**Background**

A university group that studies how fish swim needs a free-swimming robot carp. It will swim in indoor pools, be filmed from the poolside and be shown to visitors, so it has to look and move like a fish. Research staff will program, charge and repair it themselves. The university's own machine shop builds two a year. This is a middle-priced research machine: sound function comes first, but custom motors and tooling are out of reach.

**Goals**

- Swim by bending the body and tail, at about 0.3 m/s in cruise.
- Bend the tail by at least 90° in total to either side, for tight turns.
- Rise, sink and hang still at any depth down to 2 m, also without forward speed.
- Run for 1.5 hours on a charge at an average of 20 W.
- Take commands by radio from the group's 433 MHz serial station. No tether.
- End up at the surface after a leak, a low battery or a loss of power.

**Constraints**

- Fit the group's transport case: 800 mm long, 400 mm high and 250 mm wide inside, with nothing taken off.
- Weigh no more than 4 kg, so that one person can lift it out of the water at arm's length.
- Sealed to IP68 at 2 m, in chlorinated fresh water.
- Nominal supply of 9.6 V, as in the group's other vehicles. Charge from its 13.8 V bench supply without taking off a cover.
- Every drive and battery can be replaced with hand tools.
- The shop has a small mill and a lathe, and buys in flat cutting and gear teeth. There is no budget for moulds, and one technician assembles each fish.

## Design

**What the water asks**

1. **Cruise load.** Fish swim well when beat frequency times tail sweep is about 0.3 of their speed. At 0.3 m/s with a sweep of 0.2 m that is 0.3 × 0.3 / 0.2 = 0.45 Hz, so I size for 0.5 Hz. The worst case for the first joint is a stiff tail, 374 mm long and about 110 mm high over its outer half, which counts most, swinging ±15°.
   - The water it carries along has an inertia of π/4 × 1000 × 0.11² × 0.374³ / 3 = 0.17 kg m², and the tail's own mass adds about 0.03. At 2.6 rad/s² that takes 0.5 N m.
   - Drag, at most 0.22 N m, comes a quarter beat later. The peak stays at about 0.5 N m, and the steady equivalent is about 0.38 N m.

2. **Depth and mass.** At 2 m the water presses with 20 kPa. A fish that hangs still weighs what it displaces, so 4 kg also limits the hull to 4 litres.

**A tail that bends and stays dry**

3. **Three hinges.** The flanks at a hinge must fall back with the tangent of its swing. With a half width of 32 mm, two joints of 45° plus 3° of clearance would cut notches 36 mm deep, and one joint of 90° can't be cut at all. Three joints of ±35° with 38° flanks need 25 mm and give 105°.

4. **Separate sealed rooms.** A soft skin over an open frame would look smoother. But a litre of air under it shrinks by 16 % at 2 m, or 160 ml, which is four times what the bladder can correct. So the head and the first two segments are rigid dry rooms. The last segment is solid.

5. **Link length.** A standard servo lies ahead of each joint and turns it through two equal gears on 20 mm centres. Its ears end 57 mm from the axis. Add 4 mm of room, a 12 mm wall for seal and screws, and 21 mm for the next joint's rounded tongue: the pitch is 94 mm.

6. **Split pivots.** The servo's ear starts 3 mm from the joint's axis, so an 8 mm shaft can't run through. Each joint has an upper pivot that carries the gear and a separate lower one. In the first two joints the upper pivot is a tube with a 5 mm bore for the leads.
   - A servo straight on the axis would save the gears, but its output would carry the side loads and block the leads.

7. **Joint torque.** Each servo gives 0.38 N m rated and 0.95 N m peak, against 0.38 and 0.5. A stiff tail thus uses up the whole rating.
   - At 0.95 N m the module 1 teeth carry 95 N, or 95 / (6 × 1 × 0.32) = 49 MPa, which brass takes.
   - A 3 mm cross pin passes the torque to the fork. In the first two joints only 2 mm of its right end lie in the segment's body, before the cover's looser hole. There it presses with 950 / 13 = 73 N on 3 × 2 mm, or 12 MPa, about half of what polyethylene bears.

8. **Seals.** The covers close 7 mm right of the middle. In the sealed links, the bores for pivots, aerials and relief valve, 12.5 mm wide at most, therefore stay whole in one piece, and no round seal crosses a joint line. Each cover presses a 2 mm nitrile cord into a groove 1.5 mm deep, a squeeze of 25 %. Each running pivot has a PTFE bush outside, an O-ring behind it and an acetal clamp ring inside.

**Sinking without swimming**

9. **Water bladder.** Side fins steer in depth only while the fish moves. A piston needs a long sliding seal, and a pump needs valves. Two bought bellows, open to the water through the belly, need neither. Their mean area is 2 × 464 mm², and a 21 mm crank moves them by 41 mm: 38 ml.

10. **Crank torque.** At 2 m the water pushes with 0.0196 N/mm² × 928 mm² = 18 N, or 0.38 N m at the crank. With friction I expect up to 0.59 N m, which is all that the dive servo is rated for; its peak is 1.76 N m. "Empty" lies 8° past the dead centre, where the water holds the crank on its stop without power.

11. **Pitch.** A second pin on the crank moves a 77 g brass weight 22 mm forward as the bladder fills, so the nose goes down without another motor.

12. **Side fins.** Each has a micro servo, equal gears and ±40° of travel. At 0.3 m/s the water puts about 0.3 N on a fin, 45 mm behind its shaft: 0.013 N m against 0.06 rated. A stop pin ends the swing at ±45°, before the servo is harmed.

**Power and signals**

13. **Batteries.** 20 W for 1.5 hours is 30 Wh. One pack of eight AA cells (9.6 V, 2.7 Ah) holds 26 Wh, so there are two.

14. **Wiring.** One board carries the controller, a 6 V converter for the servos, a resettable fuse for each of them and keyed sockets. The rear servos' leads are loose fine-stranded cores, which twist in lined pivot tubes. Two whips on the back serve the radio, and two screws in the left flank are the charging contacts.

**Making two a year**

- **Hull, segments, fin roots:** milled polyethylene. It is lighter than water, doesn't corrode and needs no mould. The dry rooms are stepped pockets, open towards the parting face.
- **Pivots and fin shafts:** turned from stainless 316, since they stand in chlorinated water.
- **Gears:** brass, with bought-in teeth. They run in the dry rooms, lightly greased.
- **Tray, crank, rods, dorsal plate, rubber fins:** cut flat by laser, then drilled or tapped where needed. The crank's servo teeth, 0.3 mm deep, are too fine for a laser and are cut by wire erosion.
- **Bladder base, yoke, guide post:** milled acetal.
- **Bought:** servos, packs, bellows, radio, relief valve, seals, ground guides and screws.

**Assembly and service**

1. Fit inserts, clamp rings, O-rings and bushes to the head hull, then the aerials.
2. Join the segments: push in the pivots, pin them, then fit gears and servos. Thread the leads before their plugs get housings.
3. Build the tray on the bench with fin drives, dive servo, weight, radio and board. Screw it in, then add trim weight and packs.
4. Fit the bladder, the right fin's shaft gear, the crank and the rods, and plug in the leads.
5. Close the covers with 42 screws, all from the right. Clamp the last segment's halves round its pivots and the tail fin, and fit the other fins.
6. Test for leaks under vacuum at the relief valve's thread, fit the valve, and trim in water with four M12 screws in the belly.

The packs, the dive servo, the right fin's servo and the two rear tail servos come out from the right once their cover is off; the right fin comes off before the head's cover. A rear tail servo's lead ends at the board in the head, so the covers ahead of it come off too. The first tail servo lies behind the sliding weight and the left fin's servo behind the tray, so for these the left fin and the tray come off first.

**Check against the brief**

| Target | Verdict |
|---|---|
| 0.3 m/s | To be tested: the first tail servo may need its full rated torque, at which its fuse may trip, above all once the hull is warm |
| 90° of bend | Met: 105° |
| Hang still down to 2 m | To be tested: the dive servo may need its full rated torque |
| 1.5 h at 20 W | Met on nominal capacity: 52 Wh against 30 |
| Radio | To be tested; water weakens 433 MHz strongly once the whips are under |
| Surface after a leak or low battery | To be tested: the controller empties the bladder, which gives about 19 g of lift, so a leak must let in less than 19 ml until the fish is lifted out. As water keeps coming in at the surface, the drop weight described below must fall at a leak too |
| Surface after loss of power | Missed in mid-stroke: the bladder fills and the fish sinks. Met only if it was already empty. Before release it needs a drop weight that falls when the power fails. Under water it must weigh more than the 38 g that a full bladder can add, so that it works with any trim. Its catch, which must let go without power, the catch's sealed lead and the fish's new trim have to be worked out |
| Case 800 × 400 × 250 mm | Met: 700 × 320 × 194 mm, with whips and fins |
| 4 kg | Met: 3.4 kg |
| IP68 at 2 m | To be tested. Polyethylene and 316 stand the pool's chlorine, but it ages acetal (bladder base, yoke, relief valve) and nitrile seals: their life in it has to be worked out before release |
| 9.6 V; charging at 13.8 V | 9.6 V met. Charging missed until it is safe: covers stay on, but the relief valve is screwed out to air the hull. If that is forgotten, hydrogen from the cells can gather inside: before release, charging must be blocked until the valve is out. What senses the valve in its seat, and still blocks when it fails, has to be worked out. As hydrogen rises, the fish must be charged on its back, and a gas test must show that this hole in the belly then airs the whole hull |
| Hand tools | Met; a new rear tail servo's lead must be threaded through the pivot tubes before it gets its plug |
| Middle price | Not costed: bought parts, cutting and shop hours have to be priced before release |

Two more points remain. The tail torque grows with the square of the beat, so the same swing at 1 Hz would take about 2 N m from a stiff tail; faster beats must be smaller. And six stalled servos would draw 8.6 A from an 8 A converter, so each has its own resettable fuse on the board. A tail servo draws about 0.38 / 0.95 × 1.7 = 0.68 A at its rated torque, plus part of its no-load current, and 1.7 A at stall; its fuse holds 0.75 A and trips at 1.5 A. That takes some seconds, in which the 6 V rail can sag: it needs a converter for more than 8.6 A, and the packs' 3 A fuses must be checked against that. The fuse's figures are for room temperature: in a warm hull it holds less and may cut off a tail servo at its rated torque, so the fuse must be chosen for the servo's measured current at the hull's temperature, and the cruise test must last until the hull has warmed up. If the dive servo's fuse trips, the bladder fills as after a loss of power, until the controller has switched the rail off and on again; the drop weight must fall then too. The model still lacks the drop weight, the block on charging, and all of the board's parts but its sockets and the servos' fuses, so also the controller, the converter and the charging circuit.

design.py (build123d, millimetres) builds the pieces and their assembly, and ends with product, the parts list, where each made piece names the folder of its shop programs. Its other words: bodies: what moves as one, the first standing still; joins: how the copies of a body hold; joints: a tree, each at 0 in the pose drawn; stops: copies that meet at the end of a range; loops: pins that close a linkage; couples: gears, screws, belts and cables; springs: their two ends; cables: drawn only; order: each copy with the way it comes from, and how far; show: about six seconds of the product at work; yearly: how many are made in a year; spec: the ratings, loads, sizes and flows of such a product; drives: what moves each axis; balances: it walks, flies, swims or balances. Part 1 of 3:

FILE: design.py
"""Robot carp: a sealed head with two side fins and a swim bladder, three hinged tail segments and an elastic tail fin."""

import functools
import math
from bisect import bisect
from itertools import accumulate

from build123d import *


# The hull. The nose points along +x, the first tail axis stands at x = 0, and the belly touches z = 0.
# Rows: x, half width, belly, ridge, fullness of the section (2 is an ellipse).
HULL = [(-270, 4, 42, 130, 2.6), (-240, 9, 36, 139, 2.6), (-215, 14.5, 31, 149, 2.5), (-188, 19.5, 27, 158, 2.4), (-140, 23.5, 21, 167, 2.35),
        (-94, 27, 14, 175, 2.3), (-40, 30.5, 6, 184, 2.3), (10, 33, 1, 188, 2.3), (60, 33, 0, 185, 2.3), (120, 31.5, 3, 174, 2.3),
        (180, 27, 13, 154, 2.2), (240, 21, 31, 126, 2.15), (288, 13, 49, 98, 2.15), (316, 8.5, 59, 81, 2.2)]
NOSE = 10  # length of the dome ahead of the last row
PARTING = -7  # y of the face on which the covers close

# The tail joints: each link ends in a tongue that lies between the two lugs of the next.
PITCH = 94
AXES = (0, -PITCH, -2 * PITCH)
SWING = 35  # each way from straight
RELIEF = 38  # flanks of tongue and lugs; the shoulders meet at 40 degrees
TONGUE_LOW, TONGUE_HIGH, TONGUE_R = 57, 133, 20
LUG_R, JOINT_GAP, LUG_GAP, ROOT_R = 14, 1, 1.1, 3
SHOULDER = LUG_R + JOINT_GAP
LUG_LOW, LUG_HIGH = TONGUE_LOW - LUG_GAP, TONGUE_HIGH + LUG_GAP
SEGMENT_3_END = [(-234, 144), (-243, 127), (-249, 114), (-259, 101), (-263, 88), (-259, 75), (-249, 62), (-241, 46), (-232, 30)]

# The fins
SHEET = 3  # tail and dorsal fin, rubber of 80 Shore A
FIN_SQUEEZE = 0.4
TAIL_ROOT = -222  # the fin's front edge, inside segment 3
TAIL_TOP = [(-236, 138), (-252, 135), (-269, 136), (-293, 147), (-321, 160), (-348, 167), (-374, 169)]
TAIL_UPPER_EDGE = [(-369, 144), (-358, 117), (-345, 96), (-332, 81)]
TAIL_LOWER_EDGE = [(-347, 66), (-359, 50), (-369, 33)]
TAIL_BOTTOM = [(-346, 30), (-318, 30), (-285, 33), (-255, 36), (-236, 37)]
DORSAL_TOP = [(-97, 181), (-89, 199), (-75, 217), (-56, 230), (-30, 232), (-6, 238), (15, 247), (42, 250), (70, 242), (94, 221), (106, 197), (108, 178)]
DORSAL_UNDERSIDE = [(-52, 187), (-12, 190), (15, 189)]
CREST_TOP, CREST_FOOT = [(15, 209), (48, 205), (79, 195), (101, 179)], [(110, 173.5), (15, 180)]
CREST_FACE, CREST_T = (SHEET - FIN_SQUEEZE) / 2, 6
DORSAL_SCREWS = [(29, 197), (46, 195), (63, 192)]
PLATE_T = 1.5
FIN_X, FIN_Z = 104, 52  # the side fins' axis
# Side fin root, in its own frame (x ahead of the shaft, y outward from the fish's middle). Rows: y, trailing edge, leading edge, thickness.
ROOT = [(33.5, -18, 16, 10), (41, -46, 14, 10), (48, -66, 11, 10), (60, -71, 3, 9.5), (72, -75, -10, 9), (84, -79, -32, 8), (92, -82, -56, 7), (96, -83, -74, 6.5)]
ROOT_UNDERSIDE = -5
BLADE_T = 2
BLADE = [(-67, 96, 1), (-98, 97, 14), (-118, 78, 14), (-108, 50, 10), (-49, 42, 1)]
BLADE_Z = -0.2
BLADE_SCREWS = [(-60, 53), (-66, 70), (-72, 87)]
ROOT_SCREW_Y, ROOT_SCREW_HOLE, BLADE_PILOT = 44, (2.7, 10), 1.7

# The aerials and the contacts
AERIAL_X, AERIAL_Z, AERIAL_D = 117, 173, 8
AERIAL_HIGH, AERIAL_FLANGE, AERIAL_RIM, AERIAL_SPOT = 13, 12, 4, 12.5
AERIAL_STEM, AERIAL_LEAD, AERIAL_RELIEF, AERIAL_RECESS = 14, 0.8, (6.5, 2), (11, 1)  # the boss's threaded stem and the recess for its O-ring
WHIP_D, WHIP_APART = 2, 3.3
WHIP_SLEEVE, WHIP_TIP = 100, 150  # heights over the boss's seat
CONTACTS, CONTACT_SEAT, CONTACT_SPOT = [(122, 70), (122, 79)], 30, 7  # charging contacts in the left flank
CONTACT_INSIDE, TAG_T, TAG_EYE = 24, 0.3, 10.5  # the wall's inner face, and the solder tag under each contact's nut

# Pivots and shafts of cold-drawn bar, bushes and greased seals
TONGUE_WALL = 11
ROOM_LOW, ROOM_HIGH = TONGUE_LOW + TONGUE_WALL, TONGUE_HIGH - TONGUE_WALL
PIVOT_D, PIVOT_SEAT, PIVOT_BORE, PIVOT_FLAT = 8, 10, 5, 3.4
RUN, SLIP, PRESS = 0.06, 0.03, 0.06  # taken off running and sliding shafts, added to pressed ones
CLOSE_IN = 0.03  # a bush is reamed so much over size, since its bore closes when it is pressed in
BUSH, CLAMP_RING = (PIVOT_D + CLOSE_IN, PIVOT_SEAT, 5.5, 13, 1), (PIVOT_D + 0.3, PIVOT_SEAT, 3.8, 13, 1)  # bore, seat, length, flange diameter and thickness
SHAFT_D, SHAFT_SEAT, SHAFT_FLAT, SHAFT_END = 6, 8, 2.5, 52
SHAFT_TIP, SHAFT_TAPER = 5, (31.5, 33.3)  # the end in the fin's root is thinner, so that its cross hole passes the O-ring untouched
PAD_Y, SPOT_Y, FIN_SPOT = 20.5, 29.5, 12  # inner and outer face of the wall round a side fin's shaft, and its spot face
FIN_BUSH, FIN_CLAMP_RING = (SHAFT_D + CLOSE_IN, SHAFT_SEAT, 4, 11, 3.8), (SHAFT_D + 0.3, SHAFT_SEAT, 3.3, 11, 1)
GLAND, SHAFT_CORD, LEAD_IN = 1.7, 1.3, 0.4
# A pivot tube's seat narrows in steps, so that each O-ring meets a lead-in of its own and the lower one passes pin hole and channel untouched.
TUBE_MOUTH, MOUTH_DEEP, TUBE_NECK, NECK_Z, TUBE_TOP = 11, 1.5, 9, 142.5, 164.5
TUBE_RINGS, GROOVE_W = [(138, 7, 7, 1.3), (160, 7.7, 7.5, 1.5)], 2  # height and diameter of the groove; bore and cord of the ring
WINDOW_Z, WINDOW_W, WINDOW_SILL = 148, 4.8, 143.6
SHAFT_TOP, PIN_LOW = 149, 38
PIN_HEAD, PIN_HEAD_PLAY, PIN_NECK_Z = 10, 0.2, 42  # the lower pivot's head stops it at the height of its cross pin
DRIVER_SLOT = (1.5, 1.5)  # in line with the cross hole, to turn a pivot to its pin
RUN_OUT = 4  # radius at the ends of a flat, over which an O-ring slides
CROSS_PINS = {"tube": 154.5, "shaft": 142, "pin": 46}
CROSS_D, CROSS_L, CROSS_END = 3, 20, 9  # the cross pins end at y = CROSS_END; they slide in, and lie between two blind holes
SLEEVE, SLEEVE_Z = (4.5, 5.1), (107.6, WINDOW_SILL + 0.7)  # PTFE lining of a pivot tube, from below its mouth to above its window's sill
PIN_HOLES = {1: (CROSS_D, CROSS_END - PARTING + 0.3), -1: (CROSS_D + 0.2, CROSS_L - CROSS_END + PARTING + 0.3), 0: (CROSS_D, CROSS_L / 2 + 0.3)}  # in a body, a cover and a half of segment 3
CORD, CORD_DEEP, CORD_WIDE = 2, 1.5, 2.7
INSERT_D, INSERT_L, INSERT_HOLE, SHORT_INSERT_HOLE = 4, 5, 6, 5.5
M3_CLEAR, HEAD_SEAT = 3.4, 6.2
DOWEL_D, DOWEL_TIGHT, DOWEL_FREE, DOWEL_SLOT = 3, 2.9, 3.1, 1  # pressed into the hull; the cover has a hole and a slot for them
COVER_DOWELS, COVER_DOWEL_L, TRAY_DOWEL, TRAY_DOWEL_L = [(186, 42), (20, 150)], 20, (105, 28.5), 12

# Servos and twin gears. Sizes of a servo count from the underside of its ears, with the output on z and the long end at -x.
# The standard servo's ear holes are drawn with their brass eyelets in
STANDARD = dict(length=40.4, width=20, ears=54.5, holes=[(x, y) for x in (14.65, -34.85) for y in (-5, 5)], hole=3.4, up=10, down=26.7, near=10.1, collar=13, cover=(-8, 10), collar_top=11.6, spline=5.9, teeth=25, tip=15.4, screw=3)
MICRO = dict(length=22.8, width=12.2, ears=32.3, holes=[(8.6, 0), (-19.2, 0)], hole=2.2, up=6.8, down=15.9, near=6.1, collar=11.6, cover=(-6.6, 5.6), collar_top=10.8, spline=4.8, teeth=21, tip=13.8, screw=2)
EAR_T, SPLINE_DEEP, SPLINE_PLAY = 2.5, 0.3, 0.01
MODULE, TEETH, BACKLASH, FACE, FIN_FACE = 1, 20, 0.12, 6, 5
CENTRES = MODULE * TEETH
EARS_Z, GEAR_LIFT = 96, 0.5
GEAR_Z = EARS_Z + STANDARD["collar_top"] + GEAR_LIFT
HUB, FIN_HUB = (15, 6.5), (12, 6)  # diameter, length
FIN_GEAR_BOSS = (9, 1.5)  # holds a fin servo's teeth off the rear pack
BLOCK_W, BLOCK_H, BLOCK_FRONT, BLOCK_LAND, BLOCK_SCREW, BLOCK_SEAT = 8, 17, -8, 10.2, 13, -4.8
LEG_FRONT, LEG_H = 3.5, STANDARD["down"]  # a block's leg, beside the servo's lead
BLOCKS_X = [CENTRES - x for x, y in STANDARD["holes"] if y > 0]
FIN_SERVO_ANGLE = {1: 145, -1: 100}  # from the shaft to the left and the right servo, anticlockwise from +x as seen from the right
FIN_SERVO = {side: (FIN_X + CENTRES * math.cos(math.radians(a)), FIN_Z + CENTRES * math.sin(math.radians(a))) for side, a in FIN_SERVO_ANGLE.items()}
# A pin across each fin shaft swings under a keeper on the tray, which holds the shaft in and stops the fin before the servo is harmed
FIN_SWING, FIN_STOP = 40, 45
STOP_PIN_D, STOP_PIN_HOLE, STOP_PIN_L, STOP_PIN_REACH = 3, 2.98, 10, 7.5
KEEPER_T, KEEPER_ROOM, KEEPER_HALF, KEEPER_TOP, KEEPER_SILL, KEEPER_FOOT = 4.8, 3.3, 6.8, 6, -9, -17
KEEPER_BORE, KEEPER_SCREW, KEEPER_SEAT = SHAFT_D + 0.2, (3, -13), (6, 3)  # each keeper's screw goes through the tray into the other keeper

# The tray, the bladder and the sliding weight
TRAY_Y = 3  # half its thickness
FIN_GEAR_Y = TRAY_Y + MICRO["collar_top"] + GEAR_LIFT
TRAY_SCREWS = [(75, 91), (35, 162), (150, 138), (96, 28.5)]
DIVE_X, DIVE_Z = 126, 119
DIVE_EMPTY, DIVE_FULL, DIVE_STOP_D = -75, 78, 7  # empty lies 8 degrees past the dead centre: there the water presses the crank on its stop, and the bladder stays empty without power
CRANK_R, WEIGHT_CRANK_R, WEIGHT_CRANK_ANGLE, CRANK_HUB = 21, 12.5, -110, 13
CRANK_T, ROD_T, ROD_EYE, LINK_BUSH_D, LINK_BUSH_L = 3, 1.5, 4.5, 4.5, 1.8
CRANK_OUT = -TRAY_Y - STANDARD["tip"]
CRANK_IN = CRANK_OUT + CRANK_T
BELLOWS_X, BELLOWS_APART, FLOOR_Z, BASE_T, YOKE_T = 144.5, 34, 27, 4.5, 6
BELLOWS_L, BELLOWS_D, BELLOWS_BORE, BELLOWS_WALL, FOLDS = 45.5, 31, 20, 1.2, 8
SPIGOT_D, SPIGOT_L, BEAD_D, BEAD_L, CLAMP_W, CLAMP_T, CLAMP_EAR = 20, 7.5, 21.2, 2, 5, 0.5, (3.5, 6)
PORTS_X = (BELLOWS_X - BELLOWS_APART / 2, BELLOWS_X + BELLOWS_APART / 2)
PORT_L, STANDPIPE = 20, (12, 20.4)  # the vented screw's length; the pipe above it ends 1 mm under the emptied bellows' roof, so that each stroke drives the air out first
PORT_SEAT_Z, PORT_CLEAR, PORT_SEAT, PORT_RECESS = 20.5, 6.4, 10.5, (10.5, 1.15)
YOKE_Z = FLOOR_Z + BASE_T + BELLOWS_L
YOKE_SIDE = CRANK_IN + LINK_BUSH_L
YOKE_PIN = (BELLOWS_X + 4.75, YOKE_Z + YOKE_T / 2)
YOKE_GUIDE_D, YOKE_GUIDE_L, GUIDE_Y = 4, 77, 10.1
WEIGHT_GUIDE_D, WEIGHT_GUIDE_L, GUIDE_PRESS, GUIDE_PLAY = 3, 63, 0.03, 0.2
GUIDE_BOSS = (6.8, 22)  # lengthens the yoke's bores, so that the rod at its side doesn't cock it
WEB_W, WEB_H, WEB_R = 12, 5.5, 16  # the base's web between the cuffs holds the guides against the rod's side thrust
YOKE_STEP, HOLLOW_D, HOLLOW_FLOOR = 2.5, 15, 2  # the yoke's rear half is lower, to clear the servo under load; its spigots are hollow from the dry side, for the trim
WEIGHT_X, WEIGHT_L, WEIGHT_Y, WEIGHT_Z, WEIGHT_STEP = 29, 26, (-12, -24), (77, 112), 102
WEIGHT_PIN = (WEIGHT_X + 7, 107)
RAIL_Y, RAILS_Z, POST_X, POST_T, POST_END, POST_Z = -19.5, (83, 97), 65, 8, -24, (78.5, 101.5)
PACK, PACKS = (58, 29, 51), [(52, 42), (211, 78.5)]
PAD, PADS_X = (18, 18, 9.5), (52, 195)
TRIM, TRIM_AT, TRIM_PLAY = (47, 30, 6), (48.5, 39), 0.3  # behind the rear pack, against the list that the sliding weight would give
# Screws in blind holes of the belly trim the closed fish, and are changed under water: for shorter ones, longer ones or none. As drawn it floats level at half stroke
BALLAST_D, BALLAST_L, BALLAST_Y = 12, 16, 4
BALLAST = {0: [(202, 24, 44.5)], 1: [(x, 13, 35.5) for x in (-63, -48, -33)], 2: []}  # by link: x, and the heights of the screw's outer end and of the thread's inner end
PROBE_D, PROBE_BUNG, PROBE_L, PROBE_DEEP = 5, 5.4, 8, 5  # a leak probe's seat, and its rubber body
VENT_X, VENT_SEAT, VENT_HEAD, VENT_STEM, VENT_THREAD, VENT_WAY = 113, 9, (12, 5), 14, 15, (6.75, 17.5)  # the relief valve in the belly has the aerial boss's thread and O-ring; its core hole opens into the sump
BOARD_Y, BOARD_T, SPACER_L = -6, 1.6, 3
BOARD = [(33, 109, 1.5), (86, 109, 1.5), (86, 134, 1.5), (131, 134, 1.5), (131, 151, 1.5), (100, 158.5, 20), (70, 164.5, 20), (40, 165.5, 1.5), (40, 157, 1.5), (33, 157, 1.5)]
BOARD_SCREWS = [(37, 113), (82, 113), (44.5, 161), (127, 138)]
# Keyed sockets of 2.5 mm pitch: middle of the pin row, its angle and its pins.
SOCKETS = {**{name: (41 + 7.5 * k, 123, 90, 3) for k, name in enumerate(("tail 3", "tail 2", "tail 1", "right fin", "left fin", "dive"))},
           "sensors": (41, 133.5, 0, 4), "radio": (56.5, 133.5, 0, 5), "rear pack": (69.5, 133.5, 0, 2), "front pack": (78.5, 133.5, 0, 2)}
SOCKET_PITCH, SOCKET_H, PLUG_H = 2.5, 7, 9.8
FUSE, FUSES = (3.2, 4.5, 1), [(44.5 + 6 * k, 115) for k in range(6)]  # the servos' resettable fuses, under their sockets and in the same order
RADIO, RADIO_AT, RADIO_SCREWS = (34, 16, 5), (173, 120), (-14, 14)


def box(x0, z0, x1, z1, r=3.5):
    return [(x0, z0, r), (x1, z0, r), (x1, z1, r), (x0, z1, r)]


def square(at, long, high, r):
    return box(at[0] - long / 2, at[1] - high / 2, at[0] + long / 2, at[1] + high / 2, r)


def round_off(points, r):
    return [(*p, r) if len(p) == 2 else p for p in points]


def moved(points, x):
    return [(p[0] + x, *p[1:]) for p in points]


def on_crank(angle, x, y=0):
    """Where a point of the bladder's crank stands when that is turned by an angle."""
    spot = Vector(x, y).rotate(Axis.Z, angle)
    return DIVE_X + spot.X, DIVE_Z + spot.Y


YOKE_CRANK_PIN, WEIGHT_CRANK_PIN = on_crank(0, CRANK_R), on_crank(WEIGHT_CRANK_ANGLE, WEIGHT_CRANK_R)


def pack_seat(k):
    (x, z), (long, _, high) = PACKS[k], PACK
    return box(x - long / 2 - 0.5, z - high / 2 - 0.5, x + long / 2 + 0.5, z + high / 2 + 0.5)


# The dry rooms are milled in terraces that follow the flank: (depth from the fish's middle, outline)
DEEPEST, DEEP, SHALLOW = 27.5, 26, 19
TONGUE_ROOM, GEAR_ROOM = box(-12, ROOM_LOW, 64, ROOM_HIGH), box(-12, 92, 33, ROOM_HIGH)
UPPER_ROOM = round_off([(29, 60), (177.5, 60), (177.5, 90), (214, 90), (214, 118), (179, 136.5), (120, 157), (70, 167), (29, 168.5)], 3.5)
WELL_FRONT, KEEPER_POCKET = 178.5, box(93.5, 33.5, 120, 60)
SUMP = round_off([(70, 16), (90, 16), (110, 23.5), (118, 23.5), (118, 45), (70, 45)], 2.5)  # drains the rear pack's seat and the bellows' well to the leak probe
HEAD_TERRACES = [(14.5, box(110, FLOOR_Z, WELL_FRONT, 110)), (17, round_off([(110, 32), (160, 34), (WELL_FRONT, 42), (WELL_FRONT, 110), (110, 110)], 6.5)),
                 (PAD_Y, box(74, 40, 124, 110, 6.5)), (21.5, round_off([(114, 40), (150, 46), (WELL_FRONT, 62), (WELL_FRONT, 104), (114, 104)], 6.5)),
                 (21.5, round_off([(29, 90), (170, 90), (170, 116), (140, 134), (116, 137), (112, 146), (80, 155), (29, 155)], 4.5)), (CONTACT_INSIDE, round_off([(26, 62), (139, 62), (160, 72), (160, 102), (143, 120), (133, 132), (90, 143), (29, 148), (29, 100), (26, 90)], 4.5)),
                 (SHALLOW, round_off([(160, 96), (210, 96), (196, 112), (160, 132)], 4.5)),
                 (17.5, round_off([(185, 58), (224, 62), (224, 98), (185, 112)], 6.5)), (11, round_off([(228, 55), (245, 55), (272, 67), (272, 80), (240, 104), (228, 104)], 3.5)),
                 (14.5, round_off([(228, 60), (254, 66), (254, 90), (228, 102)], 3.5)), (21.5, box(184.5, 68, 205.5, 89))]
UPPER_TERRACE = [(120, 150), (90, 158.5), (70, 163)]
HEAD_ROOMS = {1: [(TRAY_Y, UPPER_ROOM), (TRAY_Y, SUMP), (BLOCK_LAND, TONGUE_ROOM), (BLOCK_LAND, KEEPER_POCKET), (12.5, GEAR_ROOM), (PACK[1] / 2, pack_seat(0)), (PACK[1] / 2, pack_seat(1)),
                  (PACK[1] / 2 + TRIM[2], square(TRIM_AT, TRIM[0] + 2 * TRIM_PLAY, TRIM[1] + 2 * TRIM_PLAY, 6.5)),
                  (14.5, round_off([(29, 95), (214, 95), (214, 118), (179, 136.5), (156, 144), (156, 132), (144, 132), (144, 148), (120, 157), (70, 167), (41, 168), (41, 156), (29, 156)], 3.5)),
                  (SHALLOW, round_off([(41, 130), (142, 130), (142, 143), *UPPER_TERRACE, (41, 165)], 4.5)), (SHALLOW, box(-7, EARS_Z, 33, ROOM_HIGH)), (DEEP, round_off([(29, 100), (112, 100), (112, 122), (80, 134), (29, 137)], 4.5)),
                  *HEAD_TERRACES, (DEEPEST, round_off([(12, ROOM_LOW), (106, ROOM_LOW), (106, 116), (70, ROOM_HIGH), (4, ROOM_HIGH), (4, EARS_Z), (12, EARS_Z)], 3.5))],
              -1: [(12.5, KEEPER_POCKET), (12.5, TONGUE_ROOM), (14.5, UPPER_ROOM), (15, pack_seat(0)), (15, pack_seat(1)), (21.5, box(28, 29, 76, 80, 6.5)), (SHALLOW, box(-7, ROOM_LOW, 40, ROOM_HIGH)),
                   (SHALLOW, round_off([(29, 100), (170, 100), (170, 126), (145, 143), *UPPER_TERRACE, (29, 165.5)], 6.5)), (DEEP, round_off([(29, 68), (136, 68), (136, 106), (112, 122), (80, 134), (29, 137)], 4.5)),
                   *HEAD_TERRACES, (DEEPEST, round_off([(4, ROOM_LOW), (106, ROOM_LOW), (106, 116), (70, ROOM_HIGH), (4, ROOM_HIGH)], 4.5))]}
ROOM_BACK, ROOM_FRONT, CORD_OFF = 31.3, 61.3, 2.7  # in a segment, from its rear axis
SEGMENT_FLOOR, SEGMENT_DEEP = {1: 47, 2: 44}, {1: 22, 2: 16}
PROBES = {0: (86, TRAY_Y, 19.5), **{k: (AXES[k] + 44, BLOCK_LAND, floor + 3.5) for k, floor in SEGMENT_FLOOR.items()}}  # at the lowest point of each dry room
CHANNEL = box(55, WINDOW_Z - PIVOT_BORE / 2, PITCH - 2, WINDOW_Z + PIVOT_BORE / 2, 2.2)
BOSS_AT, BOSS_R, BOSS_FLANK = (-10, 84), 7, 30  # a boss under the pivot gear takes a third screw, which holds a segment's thin cover on its cord at the tongue's end


def past_boss(off, root):
    """Corners, from above, that lead the back of a segment's dry room round the boss, or a line so far outside the room."""
    (x, z), r, back, lean = BOSS_AT, BOSS_R - off, TONGUE_ROOM[0][0] - off, math.radians(BOSS_FLANK)
    tip = x + r / math.sin(lean)
    half = (tip - back) * math.tan(lean)
    return [(back, z + half, root), (tip, z, r), (back, z - half, root)]


def segment_rooms(k, side):
    floor, deep, top = SEGMENT_FLOOR[k], SEGMENT_DEEP[k], CHANNEL[2][1]
    rooms = [(BLOCK_LAND if side > 0 else 12.5, box(-12, ROOM_LOW, ROOM_FRONT, ROOM_HIGH) + past_boss(0, 3.5)), (BLOCK_LAND, box(ROOM_BACK, floor, ROOM_FRONT, top)), (deep, box(12, ROOM_LOW, 48, ROOM_HIGH)),
             (deep, box(ROOM_BACK, 100, ROOM_FRONT, 140 if k == 1 else 134)), (deep - 3, box(ROOM_BACK, 100, ROOM_FRONT, top if k == 1 else 143)), (deep, box(ROOM_BACK, floor + 8, ROOM_FRONT, 76))]
    low = ROOM_LOW if side < 0 else 100  # the body keeps its lands for the servo's blocks
    if k == 1:
        rooms += [(deep + 2.5, box(25, ROOM_LOW, 48, ROOM_HIGH)), (deep + 2.5, box(25, low, ROOM_FRONT, ROOM_HIGH)), (deep - 3, box(-7, 100, 33, ROOM_HIGH)), (deep - 3, box(BOSS_AT[0] + BOSS_R + 1, low, 33, ROOM_HIGH))]
    else:
        rooms += [(deep + 2, box(ROOM_BACK, ROOM_LOW, 48, ROOM_HIGH)), (deep + 2, box(ROOM_BACK, low, ROOM_FRONT, ROOM_HIGH))]
    rooms += [(12.5, GEAR_ROOM), (PIVOT_BORE / 2, CHANNEL)] if side > 0 else [(deep, box(12, ROOM_LOW, ROOM_FRONT, ROOM_HIGH))]
    return [(level, moved(points, AXES[k])) for level, points in rooms]


def segment_cord(k):
    back, front, low, top = ROOM_BACK - CORD_OFF, ROOM_FRONT + CORD_OFF, SEGMENT_FLOOR[k] - CORD_OFF, CHANNEL[2][1] + CORD_OFF
    return moved([TONGUE_CORD[0], *past_boss(CORD_OFF, 6), TONGUE_CORD[1], (back, ROOM_LOW - CORD_OFF, 4), (back, low, 6), (front, low, 6), (front, 142.8, 3), (PITCH + 5, 142.8, 4), (PITCH + 5, 159, 4), (85, 159, 4), (78, top, 4), (back, top, 6), (back, ROOM_HIGH + CORD_OFF, 3)], AXES[k])


# Middle lines of the seal cords, anticlockwise
TONGUE_CORD = [(-12 - CORD_OFF, ROOM_HIGH + CORD_OFF, 6), (-12 - CORD_OFF, ROOM_LOW - CORD_OFF, 6)]
CORDS = [[*TONGUE_CORD, (19.7, ROOM_LOW - CORD_OFF, 3), (19.7, 13.2, 6), (80, 13.2, 40), (114, 15, 40), (150, 21, 40), (180, 24.2, 20), (241, 46, 30), (276, 64, 8), (276, 82, 8), (242, 108.5, 30), (180, 139.5, 30), (120, 160, 30), (70, 170, 30),
          (26.2, 171.5, 6), (26.2, ROOM_HIGH + CORD_OFF, 3)], segment_cord(1), segment_cord(2)]
# Cover screws, from the right: x, z, length. Each goes INSERT_L into its insert.
TONGUE_SCREWS = [(-10, 61, 10), (-10, 129, 10)]  # in the notch of each joint
COVER_SCREWS = [[*TONGUE_SCREWS, (22, 177.5, 10), (70, 175.5, 10), (128, 162.5, 10), (170, 148, 10), (208, 131, 10), (245, 112.5, 8), (283, 73, 10), (232, 37.5, 8), (190, 23, 8), (144, 14.5, 10), (100, 10, 10), (60, 8.2, 10), (21, 9, 10), (12, 61, 25), (21, 140, 25)],
                moved([*TONGUE_SCREWS, (*BOSS_AT, 10), (22, 160, 16), (50, 162, 16), (22, 132, 20), (24, 58, 20), (23, 22, 10), (70, 20, 12), (71, 51.5, 25), (68.3, 102, 25), (71, 138.3, 25)], AXES[1]),
                moved([*TONGUE_SCREWS, (*BOSS_AT, 10), (23, 143, 10), (22, 132, 16), (24, 58, 16), (24, 35, 10), (71, 29, 10), (71, 51.5, 16), (68.3, 83, 20), (68.3, 121, 20), (71, 138.3, 16), (71, 158, 10)], AXES[2])]
TAIL_SCREWS = [(-236, 115), (-238, 88), (-236, 61)]  # from the right, through the fin
LUG_SCREWS, TAIL_SEAT, LUG_SEAT = [(-202, 142), (-202, 46)], 6, 7  # from the left
TRAY = round_off([(82, 50), (91, 41), (91, 24.5), (110.4, 24.5), (110.4, 108.7), (95.4, 108.7, 0), (95.4, 129.3, 0), (136.4, 129.3, 0), (136.4, 121.5, 0), (138.9, 121.5, 1), (138.9, 116.5, 1), (136.4, 116.5, 0), (136.4, 110), (192, 110), (192, 128), (154, 142), (132, 145), (100, 150), (70, 164), (31, 166), (31, 123), (33, 119), (33, 108.5), (60.5, 108.5),
                  (60.5, 68.3), (81.2, 68.3, 0), (81.2, 80.5, 0), (94.1, 80.5, 0), (94.1, 88.7, 0), (106.9, 88.7, 0), (106.9, 65.3, 0), (94, 65.3, 0), (94, 57.1, 0), (82, 57.1, 0)], 1.5)
TRAY_WINDOW = round_off([(40, 118), (82, 118), (82, 133), (104, 133), (104, 144), (72, 157), (40, 155)], 3)

TAIL_POSE = (12, -3, -3)
FIN_POSE = 16


def section(x, half, z0, z1, n, left_only):
    """The hull's outline across x: two mirrored curves from belly to ridge."""
    turns = [math.pi * (k / 400 - 0.5) for k in range(401)]
    fine = [Vector(x, half * abs(math.cos(t)) ** (2 / n), (z0 + z1) / 2 + (z1 - z0) / 2 * math.copysign(abs(math.sin(t)) ** (2 / n), t)) for t in turns]
    run = [0, *accumulate(Vector(0, (b.Y - a.Y) / half, (b.Z - a.Z) * 2 / (z1 - z0)).length for a, b in zip(fine, fine[1:]))]
    spots = [(bisect(run, s := run[-1] * k / 12) - 1, s) for k in range(1, 12)]
    points = [Vector(x, 0, z0), *(fine[i] + (fine[i + 1] - fine[i]) * ((s - run[i]) / (run[i + 1] - run[i])) for i, s in spots), Vector(x, 0, z1)]
    way = half * run[-1] / 12
    left, right = (Edge.make_spline([Vector(p.X, side * p.Y, p.Z) for p in points], [Vector(0, side * way, 0), Vector(0, -side * way, 0)], parameters=list(range(13)), scale=False) for side in (1, -1))
    return Face(Wire([left, Edge.make_line(points[-1], points[0]) if left_only else right]))


def even(rows, count):
    """Rows at even steps, on curves that pass through the given ones and never overshoot them."""
    steps = [math.hypot(b[0] - a[0], max(abs(v - u) for u, v in zip(a[1:4], b[1:4]))) for a, b in zip(rows, rows[1:])]
    rates = [[(v - u) / h for u, v in zip(a, b)] for a, b, h in zip(rows, rows[1:], steps)]
    slopes = [rates[0], *([2 * p * q / (p + q) if p * q > 0 else 0 for p, q in zip(a, b)] for a, b in zip(rates, rates[1:])), rates[-1]]
    out = []
    for i in range(count):
        s, k = i * sum(steps) / (count - 1), 0
        while k < len(steps) - 1 and s > steps[k]:
            s, k = s - steps[k], k + 1
        t, h = s / steps[k], steps[k]
        out.append([(1 + 2 * t) * (1 - t) ** 2 * a + t * (1 - t) ** 2 * h * p + t * t * (3 - 2 * t) * b + t * t * (t - 1) * h * q for a, b, p, q in zip(rows[k], rows[k + 1], slopes[k], slopes[k + 1])])
    return out


@functools.cache
def hull_rows():
    x, half, z0, z1, n = HULL[-1]
    mid, high = (z0 + z1) / 2, (z1 - z0) / 2
    dome = [(x + NOSE * along, half * f, mid - high * f, mid + high * f, n) for along, f in ((0.6, 0.75), (0.9, 0.48), (1, 0.25))]
    return even(HULL, 30) + dome


@functools.cache
def hull(left_only=False):
    with BuildPart() as body:
        loft([section(*row, left_only) for row in hull_rows()])
    return body.part


def ridge(x):
    """Height of the hull's ridge at x."""
    rows = even(HULL, 200)
    k = bisect([r[0] for r in rows], x)
    a, b = rows[k - 1], rows[k]
    return a[3] + (b[3] - a[3]) * (x - a[0]) / (b[0] - a[0])


def corners(points):
    """For each corner (x, y, radius) of a polygon: where its arc starts, its middle, and where it ends."""
    out = []
    for k, (x, y, r) in enumerate(points):
        here = Vector(x, y)
        back, on = ((Vector(*points[i][:2]) - here).normalized() for i in (k - 1, (k + 1) % len(points)))
        half = math.radians(back.get_angle(on)) / 2
        out.append((here + back * (r / math.tan(half)), here + (back + on).normalized() * (r / math.sin(half) - r), here + on * (r / math.tan(half))))
    return out


def outline(points):
    """A face from a polygon with rounded corners (x, y, radius)."""
    arcs = corners(points)
    edges = []
    for (a, b, c), (after, _, _) in zip(arcs, arcs[1:] + arcs[:1]):
        if (c - a).length > 1e-6:
            edges.append(Edge.make_three_point_arc(a, b, c))
        if (after - c).length > 1e-6:
            edges.append(Edge.make_line(c, after))
    face = Face(Wire(edges))
    return face if face.normal_at().Z > 0 else -face


def flank(y):
    """The plane at y, with the fish's x and z as its own x and y; it faces the right side."""
    return Plane.XZ.offset(-y)


@functools.cache
def link(k, left_only=False):
    """The outer body of link k (0 is the head), with its fork in front and its tongue behind."""
    far, wide, back = 250, 45, TONGUE_R + JOINT_GAP
    nose = lambda x, r, way: [(x + way * (r / math.cos(math.radians(RELIEF)) - abs(y) * math.tan(math.radians(RELIEF))), way * y, 0 if y else r) for y in (-wide, 0, wide)]
    if k == 0:
        side, plan = [(2 * far, -10, 0), (2 * far, far, 0)], [(2 * far, -wide, 0), (2 * far, wide, 0)]
    else:
        x = AXES[k - 1]
        side = [(x + 20, -10, 0), (x + 20, LUG_LOW, 0), (x - back, LUG_LOW, ROOT_R), (x - back, LUG_HIGH, ROOT_R), (x + 20, LUG_HIGH, 0), (x + 20, far, 0)]
        plan = nose(x, LUG_R, 1)
    if k == 3:
        side, plan = side + [(-2 * far, far, 0), (-2 * far, -10, 0)], plan + [(-2 * far, wide, 0), (-2 * far, -wide, 0)]
    else:
        x = AXES[k]
        side += [(x + SHOULDER, far, 0), (x + SHOULDER, TONGUE_HIGH, ROOT_R), (x - 25, TONGUE_HIGH, 0), (x - 25, TONGUE_LOW, 0), (x + SHOULDER, TONGUE_LOW, ROOT_R), (x + SHOULDER, -10, 0)]
        plan += nose(x, TONGUE_R, -1)
    side, plan = outline(side), outline(plan)
    skin = hull(left_only)
    with BuildPart() as body:
        add(skin)
        extrude(Plane.XZ * side, amount=far, both=True, mode=Mode.INTERSECT)
        extrude(plan, amount=far, both=True, mode=Mode.INTERSECT)
        if k == 3:
            with BuildSketch(Plane.XZ):
                with BuildLine():
                    Spline(*SEGMENT_3_END)
                    Polyline(SEGMENT_3_END[-1], (-far - 30, SEGMENT_3_END[-1][1]), (-far - 30, SEGMENT_3_END[0][1]), SEGMENT_3_END[0])
                make_face()
            extrude(amount=wide, both=True, mode=Mode.SUBTRACT)
    return body.part


def widened(points, by):
    """An anticlockwise polygon with rounded corners, moved outward."""
    out = []
    for k, (x, y, r) in enumerate(points):
        here = Vector(x, y)
        a, b = (here - Vector(*points[k - 1][:2])).normalized(), (Vector(*points[(k + 1) % len(points)][:2]) - here).normalized()
        shift = Vector(a.Y + b.Y, -a.X - b.X) * (by / (1 + a.dot(b)))
        out.append((x + shift.X, y + shift.Y, r + by * math.copysign(1, a.cross(b).Z)))
    return out


def outward(side, x, y, z):
    """A place at (x, y, z) whose own z points to the left (1) or the right (-1)."""
    return Pos(x, y, z) * Rot(-90 * side, 0, 0)


OVER = Rot(180, 0, 0)


def drill(d, depth):
    """A flat-ended hole down from each of the current places."""
    Cylinder(d / 2, depth, align=(Align.CENTER, Align.CENTER, Align.MAX), mode=Mode.SUBTRACT)


def lead_in(d, size=LEAD_IN):
    """A chamfer at the mouth of a hole at each of the current places."""
    with Locations((0, 0, 0.2)):
        Cone(d / 2 - 0.2, d / 2 + size + 0.2, size + 0.4, align=(Align.CENTER, Align.CENTER, Align.MAX), mode=Mode.SUBTRACT)


def stepped(wide, narrow, depth):
    """A hole down from each of the current places, which narrows at 45 degrees below that depth."""
    drill(wide, depth)
    with Locations((0, 0, -depth)):
        Cone(narrow / 2, wide / 2, (wide - narrow) / 2, align=(Align.CENTER, Align.CENTER, Align.MAX), mode=Mode.SUBTRACT)


def rooms(k, side):
    return HEAD_ROOMS[side] if k == 0 else segment_rooms(k, side)


def seat_of(length):
    """y of the face on which a cover screw of that length bears."""
    return PARTING + INSERT_L - length


def cord_groove(k):
    return outline(widened(CORDS[k], CORD_WIDE / 2)) - outline(widened(CORDS[k], -CORD_WIDE / 2))


def fork_pins(k):
    """Where the cross pins lock the pivots in the fork of segment k."""
    return [(AXES[k - 1], CROSS_PINS[kind]) for kind in ("tube" if k < 3 else "shaft", "pin")]


def block_screws(k):
    return [(AXES[k] + x, EARS_Z - BLOCK_SCREW) for x in BLOCKS_X]


def solid_half(k, side):
    """The outer shape of a link's left (1) or right (-1) piece."""
    outside = link(k, left_only=k == 3)
    with BuildPart() as half:
        add(outside)
        if k < 3:
            split(bisect_by=flank(PARTING), keep=Keep.BOTTOM if side > 0 else Keep.TOP)
        elif side < 0:
            mirror(about=Plane.XZ, mode=Mode.REPLACE)
        if (k, side) == (0, 1):
            with BuildSketch(flank(CREST_FACE)):  # the crest that carries the dorsal fin
                with BuildLine():
                    Spline(*CREST_TOP)
                    Polyline(CREST_TOP[-1], *CREST_FOOT, CREST_TOP[0])
                make_face()
            extrude(amount=-CREST_T)
    return half.part


def shell(k, side):
    """The body (1) or the cover (-1) of a sealed link, with its terraces, screw holes and bores."""
    outside = solid_half(k, side)
    terraces = [(level, flank(side * level) * outline(points)) for level, points in rooms(k, side)]
    groove = flank(PARTING) * cord_groove(k)
    with BuildPart() as half:
        add(outside)
        for level, floor in terraces:
            extrude(floor, amount=level + 10, dir=(0, -side, 0), mode=Mode.SUBTRACT)
        if side > 0:
            with Locations(*[outward(-1, x, PARTING, z) for x, z, _ in COVER_SCREWS[k]]):
                drill(INSERT_D, INSERT_HOLE)
            with Locations((AXES[k], 0, TONGUE_HIGH)):
                drill(PIVOT_SEAT, TONGUE_HIGH - TONGUE_LOW)
            with Locations((AXES[k], 0, TONGUE_HIGH), Location((AXES[k], 0, TONGUE_LOW), (180, 0, 0))):
                lead_in(PIVOT_SEAT)
            with Locations(outward(-1, *PROBES[k])):
                drill(PROBE_D, PROBE_DEEP)
            for x, _, top in BALLAST[k]:
                with Locations((x, BALLAST_Y, top)):
                    drill(BALLAST_D, top)
        else:
            extrude(groove, amount=CORD_DEEP, dir=(0, -1, 0), mode=Mode.SUBTRACT)
            for x, z, length in COVER_SCREWS[k]:
                with Locations(outward(1, x, PARTING, z)):
                    drill(M3_CLEAR, 30)
                with Locations(outward(1, x, seat_of(length), z)):
                    drill(HEAD_SEAT, 30)
    return half.part


POSTS = [(BLOCK_LAND, square(block_screws(0)[1], BLOCK_W + 1, 12, 2)), (TRAY_Y, square(TRAY_SCREWS[0], 10, 10, 5))]  # under the first servo's front block and under the tray
DIVE_STOPS = [(0.2 - CRANK_IN, square(on_crank(angle, CRANK_R, math.copysign(ROD_EYE + DIVE_STOP_D / 2, angle)), DIVE_STOP_D, DIVE_STOP_D, DIVE_STOP_D / 2)) for angle in (DIVE_EMPTY, DIVE_FULL)]  # posts in the cover
DOWEL_ANGLE = math.degrees(math.atan2(COVER_DOWELS[0][1] - COVER_DOWELS[1][1], COVER_DOWELS[0][0] - COVER_DOWELS[1][0]))
DOWEL_DEEP = COVER_DOWEL_L / 2 + 0.5


def shaft_passage(side):
    """Bore, spot face and lead-in for a side fin's bush."""
    with Locations(outward(side, FIN_X, side * SPOT_Y, FIN_Z)):
        drill(SHAFT_SEAT, SPOT_Y - PAD_Y)
        lead_in(SHAFT_SEAT)
    with Locations(outward(-side, FIN_X, side * SPOT_Y, FIN_Z)):
        drill(FIN_SPOT, 5)


def make_head_hull():
    half = shell(0, 1)
    with BuildPart() as head:
        add(half)
        for level, points in POSTS:
            extrude(flank(level) * outline(points), amount=DEEPEST - level, dir=(0, 1, 0))
        with Locations(*[outward(-1, x, BLOCK_LAND, z) for x, z in block_screws(0)], *[outward(-1, x, TRAY_Y, z) for x, z in TRAY_SCREWS], *[outward(-1, x, CREST_FACE, z) for x, z in DORSAL_SCREWS]):
            drill(INSERT_D, INSERT_HOLE)
        with Locations(*[outward(-1, x, PARTING, z) for x, z in COVER_DOWELS]):
            drill(DOWEL_TIGHT, COVER_DOWEL_L / 2)
        with Locations(outward(-1, TRAY_DOWEL[0], TRAY_Y, TRAY_DOWEL[1])):
            drill(DOWEL_TIGHT, TRAY_DOWEL_L / 2)
        shaft_passage(1)
        with Locations(*[outward(1, x, CONTACT_SEAT, z) for x, z in CONTACTS]):
            drill(3, CONTACT_SEAT - CONTACT_INSIDE)
        with Locations(*[outward(-1, x, CONTACT_SEAT, z) for x, z in CONTACTS]):
            drill(CONTACT_SPOT, 5)
        with Locations(*[(x, 0, FLOOR_Z) for x in PORTS_X]):  # the bellows open to the water through the belly
            drill(PORT_CLEAR, FLOOR_Z)
        with Locations(*[(x, 0, PORT_SEAT_Z) for x in PORTS_X]):
            drill(PORT_SEAT, PORT_SEAT_Z)
        with Locations((AERIAL_X, 0, AERIAL_Z)):
            drill(AERIAL_D, 20)
            drill(*AERIAL_RECESS)
        with Locations((AERIAL_X, 0, AERIAL_Z + 6)):
            drill(AERIAL_SPOT, 6)
        with Locations(Pos(VENT_X, 0, VENT_SEAT) * OVER):
            drill(AERIAL_D, VENT_THREAD)
            drill(*AERIAL_RECESS)
            drill(*VENT_WAY)
        with Locations((VENT_X, 0, VENT_SEAT)):
            drill(AERIAL_SPOT, VENT_SEAT)
    return head.part


def dowel_slot():
    return Pos(*COVER_DOWELS[1]) * Rot(0, 0, DOWEL_ANGLE) * outline(square((0, 0), DOWEL_FREE + DOWEL_SLOT, DOWEL_FREE, DOWEL_FREE / 2))


def make_head_cover():
    half = shell(0, -1)
    with BuildPart() as cover:
        add(half)
        for (level, points), depth in zip(DIVE_STOPS, (DEEP, SHALLOW)):
            extrude(flank(-level) * outline(points), amount=depth - level, dir=(0, -1, 0))
        shaft_passage(-1)
        with Locations(outward(1, COVER_DOWELS[0][0], PARTING, COVER_DOWELS[0][1])):
            drill(DOWEL_FREE, DOWEL_DEEP)
        extrude(flank(PARTING) * dowel_slot(), amount=DOWEL_DEEP, dir=(0, -1, 0), mode=Mode.SUBTRACT)
    return cover.part


PIN_SEAT_Z = PIN_NECK_Z - (PIN_HEAD + PIN_HEAD_PLAY - PIVOT_D) / 2


def mouth(k):
    """Height of the lead-in under the ridge of segment k."""
    return round(ridge(AXES[k - 1]) - MOUTH_DEEP, 1)


def segment(k, side):
    half = shell(k, side)
    with BuildPart() as body:
        add(half)
        with Locations(*[outward(-side, x, PARTING, z) for x, z in fork_pins(k)]):
            drill(*PIN_HOLES[side])
        if side > 0:
            with Locations(*[outward(-1, x, BLOCK_LAND, z) for x, z in block_screws(k)]):
                drill(INSERT_D, INSERT_HOLE)
            with Locations((AXES[k - 1], 0, 200)):
                stepped(TUBE_MOUTH, PIVOT_SEAT, 200 - mouth(k))
                stepped(PIVOT_SEAT, TUBE_NECK, 200 - NECK_Z)
                drill(TUBE_NECK, 200 - TONGUE_HIGH)
            with Locations(Pos(AXES[k - 1], 0, 0) * OVER):
                stepped(PIN_HEAD + PIN_HEAD_PLAY, PIVOT_D, PIN_SEAT_Z)
                drill(PIVOT_D, TONGUE_LOW)
    return body.part


def make_segment_1_body():
    return segment(1, 1)


def make_segment_1_cover():
    return segment(1, -1)


def make_segment_2_body():
    return segment(2, 1)


def make_segment_2_cover():
    return segment(2, -1)


TAIL_FIN_SEAT = box(-280, 15, TAIL_ROOT + 0.3, 160)
HEAD_POCKET = (PIN_HEAD / 2 + 0.3, square((AXES[2], (PIN_LOW + PIN_NECK_Z) / 2), PIN_HEAD + 3, PIN_NECK_Z - PIN_LOW + 0.6, 1.6))  # for the lower pivot's head


def segment_3(side):
    """One of the two solid halves that clamp the pivots and the tail fin."""
    outside = solid_half(3, side)
    seat = flank(side * CREST_FACE) * outline(TAIL_FIN_SEAT)
    screwed, nutted = (LUG_SCREWS, TAIL_SCREWS) if side > 0 else (TAIL_SCREWS, LUG_SCREWS)
    with BuildPart() as half:
        add(outside)
        extrude(seat, amount=3, dir=(0, -side, 0), mode=Mode.SUBTRACT)
        with Locations((AXES[2], 0, 200)):
            drill(PIVOT_D, 200)
        extrude(flank(0) * outline(HEAD_POCKET[1]), amount=HEAD_POCKET[0], dir=(0, side, 0), mode=Mode.SUBTRACT)
        with Locations(*[outward(-side, x, 0, z) for x, z in fork_pins(3)]):
            drill(*PIN_HOLES[0])
        with Locations(*[outward(-side, x, 0, z) for x, z in screwed]):
            drill(M3_CLEAR, 20)
        with Locations(*[outward(-side, x, side * (LUG_SEAT if side > 0 else TAIL_SEAT), z) for x, z in screwed]):
            drill(HEAD_SEAT, 20)
        with Locations(*[outward(-side, x, CREST_FACE if side > 0 else 0, z) for x, z in nutted]):
            drill(INSERT_D, SHORT_INSERT_HOLE)
    return half.part


def make_segment_3_left_half():
    return segment_3(1)


def make_segment_3_right_half():
    return segment_3(-1)


def seal_cord(k):
    path = outline(CORDS[k]).outer_wire()
    start = path.edges().filter_by(GeomType.LINE).sort_by(SortBy.LENGTH)[-1]
    with BuildPart() as cord:
        with BuildSketch(Plane(start @ 0.5, z_dir=start % 0.5)):
            Circle(CORD / 2)
        sweep(path=path)
    return cord.part


def make_tail_fin():
    with BuildPart() as fin:
        with BuildSketch():
            with BuildLine():
                Spline(*TAIL_TOP)
                Spline(TAIL_TOP[-1], *TAIL_UPPER_EDGE)
                Spline(TAIL_UPPER_EDGE[-1], *TAIL_LOWER_EDGE)
                Spline(TAIL_LOWER_EDGE[-1], *TAIL_BOTTOM)
                Polyline(TAIL_BOTTOM[-1], (TAIL_ROOT, TAIL_BOTTOM[-1][1]), (TAIL_ROOT, TAIL_TOP[0][1]), TAIL_TOP[0])
            make_face()
            with Locations(*TAIL_SCREWS):
                Circle(M3_CLEAR / 2, mode=Mode.SUBTRACT)
        extrude(amount=SHEET)
    return fin.part


def along_ridge(x0, x1):
    """Points just clear of the ridge, on which the dorsal fin and its plate stand."""
    return [(x, ridge(x) + 0.3) for x in (x0 + (x1 - x0) * k / 4 for k in range(5))]


def make_dorsal_fin():
    foot = along_ridge(DORSAL_TOP[-1][0], DORSAL_UNDERSIDE[-1][0])
    with BuildPart() as fin:
        with BuildSketch():
            with BuildLine():
                Spline(*DORSAL_TOP[:-1], foot[0])
                Spline(*foot)
                Spline(DORSAL_TOP[0], *DORSAL_UNDERSIDE[:-1], foot[-1])
            make_face()
            with Locations(*DORSAL_SCREWS):
                Circle(M3_CLEAR / 2, mode=Mode.SUBTRACT)
        extrude(amount=SHEET)
    return fin.part


def make_dorsal_plate():
    foot = along_ridge(CREST_TOP[-1][0], CREST_TOP[0][0])
    with BuildPart() as plate:
        with BuildSketch():
            with BuildLine():
                Spline(*CREST_TOP[:-1], foot[0])
                Spline(*foot)
                Line(foot[-1], CREST_TOP[0])
            make_face()
            with Locations(*DORSAL_SCREWS):
                Circle(M3_CLEAR / 2, mode=Mode.SUBTRACT)
        extrude(amount=PLATE_T)
    return plate.part


def root_section(y, back, front, thick):
    """Flat below and above, with a rounded nose."""
    low, high, nose = ROOT_UNDERSIDE, ROOT_UNDERSIDE + thick, min(thick, (front - back) / 2)
    at = lambda x, z: Vector(x, y, z)
    tip = Edge.make_spline([at(front - nose, low), at(front, (low + high) / 2), at(front - nose, high)], [Vector(2 * nose, 0, 0), Vector(-2 * nose, 0, 0)], parameters=[0, 1, 2], scale=False)
    return Face(Wire([Edge.make_line(at(back, low), at(front - nose, low)), tip, Edge.make_line(at(front - nose, high), at(back, high)), Edge.make_line(at(back, high), at(back, low))]))


ROOT_TOP, ROOT_SOCKET = ROOT_UNDERSIDE + ROOT[0][3], SHAFT_END - ROOT[0][0] + 0.5


def root_shape(side):
    """A side fin's root with the rebate for its blade."""
    sections = [root_section(*row) for row in even(ROOT, 30)]
    (x0, y0, _), (x1, y1, _) = BLADE[0], BLADE[-1]
    rebate = Pos(0.2, 0, BLADE_Z) * outline([(2 * x0 - x1, 2 * y0 - y1, 0), (-130, 2 * y0 - y1, 0), (-130, 2 * y1 - y0, 0), (2 * x1 - x0, 2 * y1 - y0, 0)])
    with BuildPart() as root:
        loft(sections)
        extrude(rebate, amount=10, dir=(0, 0, 1), mode=Mode.SUBTRACT)
        if side < 0:
            mirror(about=Plane.XZ, mode=Mode.REPLACE)
    return root.part


def fin_root(side):
    shape = root_shape(side)
    with BuildPart() as root:
        add(shape)
        with Locations(outward(-side, 0, side * ROOT[0][0], 0)):
            drill(SHAFT_TIP, ROOT_SOCKET)
        with Locations((0, side * ROOT_SCREW_Y, ROOT_TOP)):
            drill(*ROOT_SCREW_HOLE)
        with Locations(*[(x, side * y, BLADE_Z) for x, y in BLADE_SCREWS]):
            drill(BLADE_PILOT, BLADE_Z - ROOT_UNDERSIDE)
    return root.part


def make_left_fin_root():
    return fin_root(1)


def make_right_fin_root():
    return fin_root(-1)


def make_side_fin_blade():
    face = outline(BLADE)
    with BuildPart() as blade:
        extrude(face, amount=BLADE_T)
        with Locations(*[(x, y, BLADE_T) for x, y in BLADE_SCREWS]):
            drill(2.4, BLADE_T)
    return blade.part


def turned(profile):
    """A solid of revolution about z, from its half section (radius, z)."""
    with BuildPart() as part:
        with BuildSketch(Plane.XZ):
            Polygon(*profile, align=None)
        revolve(axis=Axis.Z)
    return part.part

BREAK, CHAMFER = 0.3, 0.5  # lead-ins of bores and bushes; ends of shafts


def flanged(bore, seat, length, flange, thick):
    """The flange lies on z = 0, and the pressed part hangs below it."""
    r, ri, c = (seat + PRESS) / 2, bore / 2, BREAK
    return turned([(ri, -length), (r - c, -length), (r, c - length), (r, 0), (flange / 2, 0), (flange / 2, thick), (ri + c, thick), (ri, thick - c)])


def make_pivot_bush():
    return flanged(*BUSH)


def make_pivot_clamp_ring():
    return flanged(*CLAMP_RING)


def make_fin_bush():
    return flanged(*FIN_BUSH)


def make_fin_clamp_ring():
    return flanged(*FIN_CLAMP_RING)


LINK_BUSH = (3.1, LINK_BUSH_D - 0.1)  # bore and outside


def make_link_bush():
    return ring(*LINK_BUSH, 0, LINK_BUSH_L)


def plain_pin(d, z0, z1, c=CHAMFER):
    return [(0, z0), (d / 2 - c, z0), (d / 2, z0 + c), (d / 2, z1 - c), (d / 2 - c, z1), (0, z1)]


def flat(at, z0, z1):
    """A flat on the -y side of a shaft, with rounded ends."""
    extrude(Plane.YZ * outline(box(-at - 3 * RUN_OUT, z0 - RUN_OUT, -at, z1 + RUN_OUT, RUN_OUT)), amount=6, both=True, mode=Mode.SUBTRACT)


def driver_slot(end):
    with Locations(end):
        Box(DRIVER_SLOT[0], 12, 2 * DRIVER_SLOT[1], mode=Mode.SUBTRACT)


def cross_hole(d, z):
    with Locations(outward(-1, 0, -10, z)):
        drill(d, 20)


SET_Z, FIN_SET_Y, FLAT_L = GEAR_Z + FACE + HUB[1] / 2, FIN_GEAR_Y - FIN_HUB[1] / 2, 4  # the set screws
PIVOT_FLAT_Z, SHAFT_FLAT_Z = ((at - FLAT_L / 2, at + FLAT_L / 2) for at in (SET_Z, FIN_SET_Y))
CROSS_HOLE, SHAFT_START, ROOT_THREAD, STOP_PIN_Y = CROSS_D + 0.02, 0.1, 2.5, TRAY_Y + KEEPER_ROOM / 2
TUBE_STEP, TUBE_BORE_TOP = LUG_HIGH + 0.2, WINDOW_Z + PIVOT_BORE / 2
WINDOW = box(-WINDOW_W / 2, WINDOW_SILL, WINDOW_W / 2, WINDOW_Z + WINDOW_W / 2, WINDOW_W / 2)


def make_pivot_tube():
    """Carries the driven gear; the leads run up its bore and out of the window at the back. Its shoulder stops it at the height of its cross pin."""
    r, neck, head = (PIVOT_D - RUN) / 2, (TUBE_NECK - SLIP) / 2, (PIVOT_SEAT - SLIP) / 2
    lower, upper = ([(seat, z - GROOVE_W / 2), (d / 2, z - GROOVE_W / 2), (d / 2, z + GROOVE_W / 2), (seat, z + GROOVE_W / 2)] for seat, (z, d, *_) in zip((neck, head), TUBE_RINGS))
    blank = turned([(PIVOT_BORE / 2 + BREAK, GEAR_Z), (r - CHAMFER, GEAR_Z), (r, GEAR_Z + CHAMFER), (r, TUBE_STEP), (neck, TUBE_STEP + neck - r), *lower, (neck, NECK_Z + neck - head), (head, NECK_Z), *upper,
                    (head, TUBE_TOP - CHAMFER), (head - CHAMFER, TUBE_TOP), (0, TUBE_TOP), (0, TUBE_BORE_TOP + 0.3 * PIVOT_BORE), (PIVOT_BORE / 2, TUBE_BORE_TOP), (PIVOT_BORE / 2, GEAR_Z + BREAK)])
    with BuildPart() as tube:
        add(blank)
        flat(PIVOT_FLAT, *PIVOT_FLAT_Z)
        cross_hole(CROSS_HOLE, CROSS_PINS["tube"])
        extrude(Plane.YZ * outline(WINDOW), amount=-10, mode=Mode.SUBTRACT)
        driver_slot((0, 0, TUBE_TOP))
    return tube.part


def make_pivot_shaft():
    """The last joint's upper pivot, through which no lead runs."""
    blank = turned(plain_pin(PIVOT_D - RUN, GEAR_Z, SHAFT_TOP))
    with BuildPart() as shaft:
        add(blank)
        flat(PIVOT_FLAT, *PIVOT_FLAT_Z)
        cross_hole(CROSS_HOLE, CROSS_PINS["shaft"])
    return shaft.part


def make_lower_pivot():
    r, head = (PIVOT_D - RUN) / 2, PIN_HEAD / 2
    blank = turned([(0, PIN_LOW), (head - CHAMFER, PIN_LOW), (head, PIN_LOW + CHAMFER), (head, PIN_NECK_Z + r - head), (r, PIN_NECK_Z), *plain_pin(2 * r, PIN_LOW, ROOM_LOW)[3:]])
    with BuildPart() as pin:
        add(blank)
        cross_hole(CROSS_HOLE, CROSS_PINS["pin"])
        driver_slot((0, 0, PIN_LOW))
    return pin.part


def make_fin_shaft():
    r, tip = (SHAFT_D - RUN) / 2, (SHAFT_TIP - RUN) / 2
    blank = turned([*plain_pin(2 * r, SHAFT_START, SHAFT_END)[:3], *zip((r, tip), SHAFT_TAPER), *plain_pin(2 * tip, SHAFT_START, SHAFT_END)[3:]])
    with BuildPart() as shaft:
        add(blank)
        flat(SHAFT_FLAT, *SHAFT_FLAT_Z)
        cross_hole(ROOT_THREAD, ROOT_SCREW_Y)
        cross_hole(STOP_PIN_HOLE, STOP_PIN_Y)
    return shaft.part


def keeper_room():
    """Where the stop pin swings: it lies on one of the two slanted flanks at each end."""
    apex, wide = STOP_PIN_D / 2 / math.sin(math.radians(FIN_STOP)), KEEPER_HALF + 4
    low = apex - KEEPER_HALF / math.tan(math.radians(FIN_STOP))
    return [(0, apex), (-KEEPER_HALF, low), (-wide, low), (-wide, KEEPER_SILL), (wide, KEEPER_SILL), (wide, low), (KEEPER_HALF, low)]


KEEPER = [*box(-KEEPER_HALF, KEEPER_FOOT, KEEPER_HALF, KEEPER_TOP, 2)[:2], *box(-KEEPER_HALF, KEEPER_FOOT, KEEPER_HALF, KEEPER_TOP, 5)[2:]]


def make_fin_keeper():
    """It lies on the tray with z = 0, and the shaft runs along z."""
    face, (x, y) = outline(KEEPER), KEEPER_SCREW
    with BuildPart() as keeper:
        extrude(face, amount=KEEPER_T)
        with BuildSketch():
            Polygon(*keeper_room(), align=None)
        extrude(amount=KEEPER_ROOM, mode=Mode.SUBTRACT)
        with Locations((0, 0, KEEPER_T)):
            drill(KEEPER_BORE, KEEPER_T)
        with Locations((x, y, KEEPER_T)):
            drill(M3_CLEAR, KEEPER_T)
            drill(*KEEPER_SEAT)
        with Locations((-x, y, KEEPER_T)):
            drill(3, KEEPER_T)
    return keeper.part


@functools.cache
def gear_face():
    """Involute teeth of 20 degrees, one of them on +x."""
    pitch, angle = MODULE * TEETH / 2, math.radians(20)
    base, root, tip = pitch * math.cos(angle), pitch - 1.25 * MODULE, pitch + MODULE
    involute = lambda a: math.tan(a) - a
    half = lambda r: (math.pi * MODULE / 2 - BACKLASH) / (2 * pitch) + involute(angle) - involute(math.acos(min(base / r, 1)))
    polar = lambda r, a: Vector(r * math.cos(a), r * math.sin(a))
    edges = []
    for k in range(TEETH):
        a, step = 2 * math.pi * k / TEETH, 2 * math.pi / TEETH
        up, down = ([polar(r, a + way * half(r)) for r in (root, base, pitch + 0.2, tip)] for way in (-1, 1))
        edges += [Edge.make_line(up[0], up[1]), Edge.make_three_point_arc(*up[1:]), Edge.make_three_point_arc(up[3], polar(tip, a), down[3]), Edge.make_three_point_arc(*down[:0:-1]), Edge.make_line(down[1], down[0]),
                  Edge.make_three_point_arc(down[0], polar(root, a + step / 2), polar(root, a + step - half(root)))]
    return Face(Wire(edges))


def spline_points(servo, play=0.0):
    """The serration of a servo's output."""
    steps = 2 * servo["teeth"]
    return [(r * math.cos(a), r * math.sin(a)) for r, a in ((servo["spline"] / 2 + play - SPLINE_DEEP * (k % 2), 2 * math.pi * k / steps) for k in range(steps))]


def spline_web(servo):
    return servo["tip"] - servo["collar_top"] - GEAR_LIFT
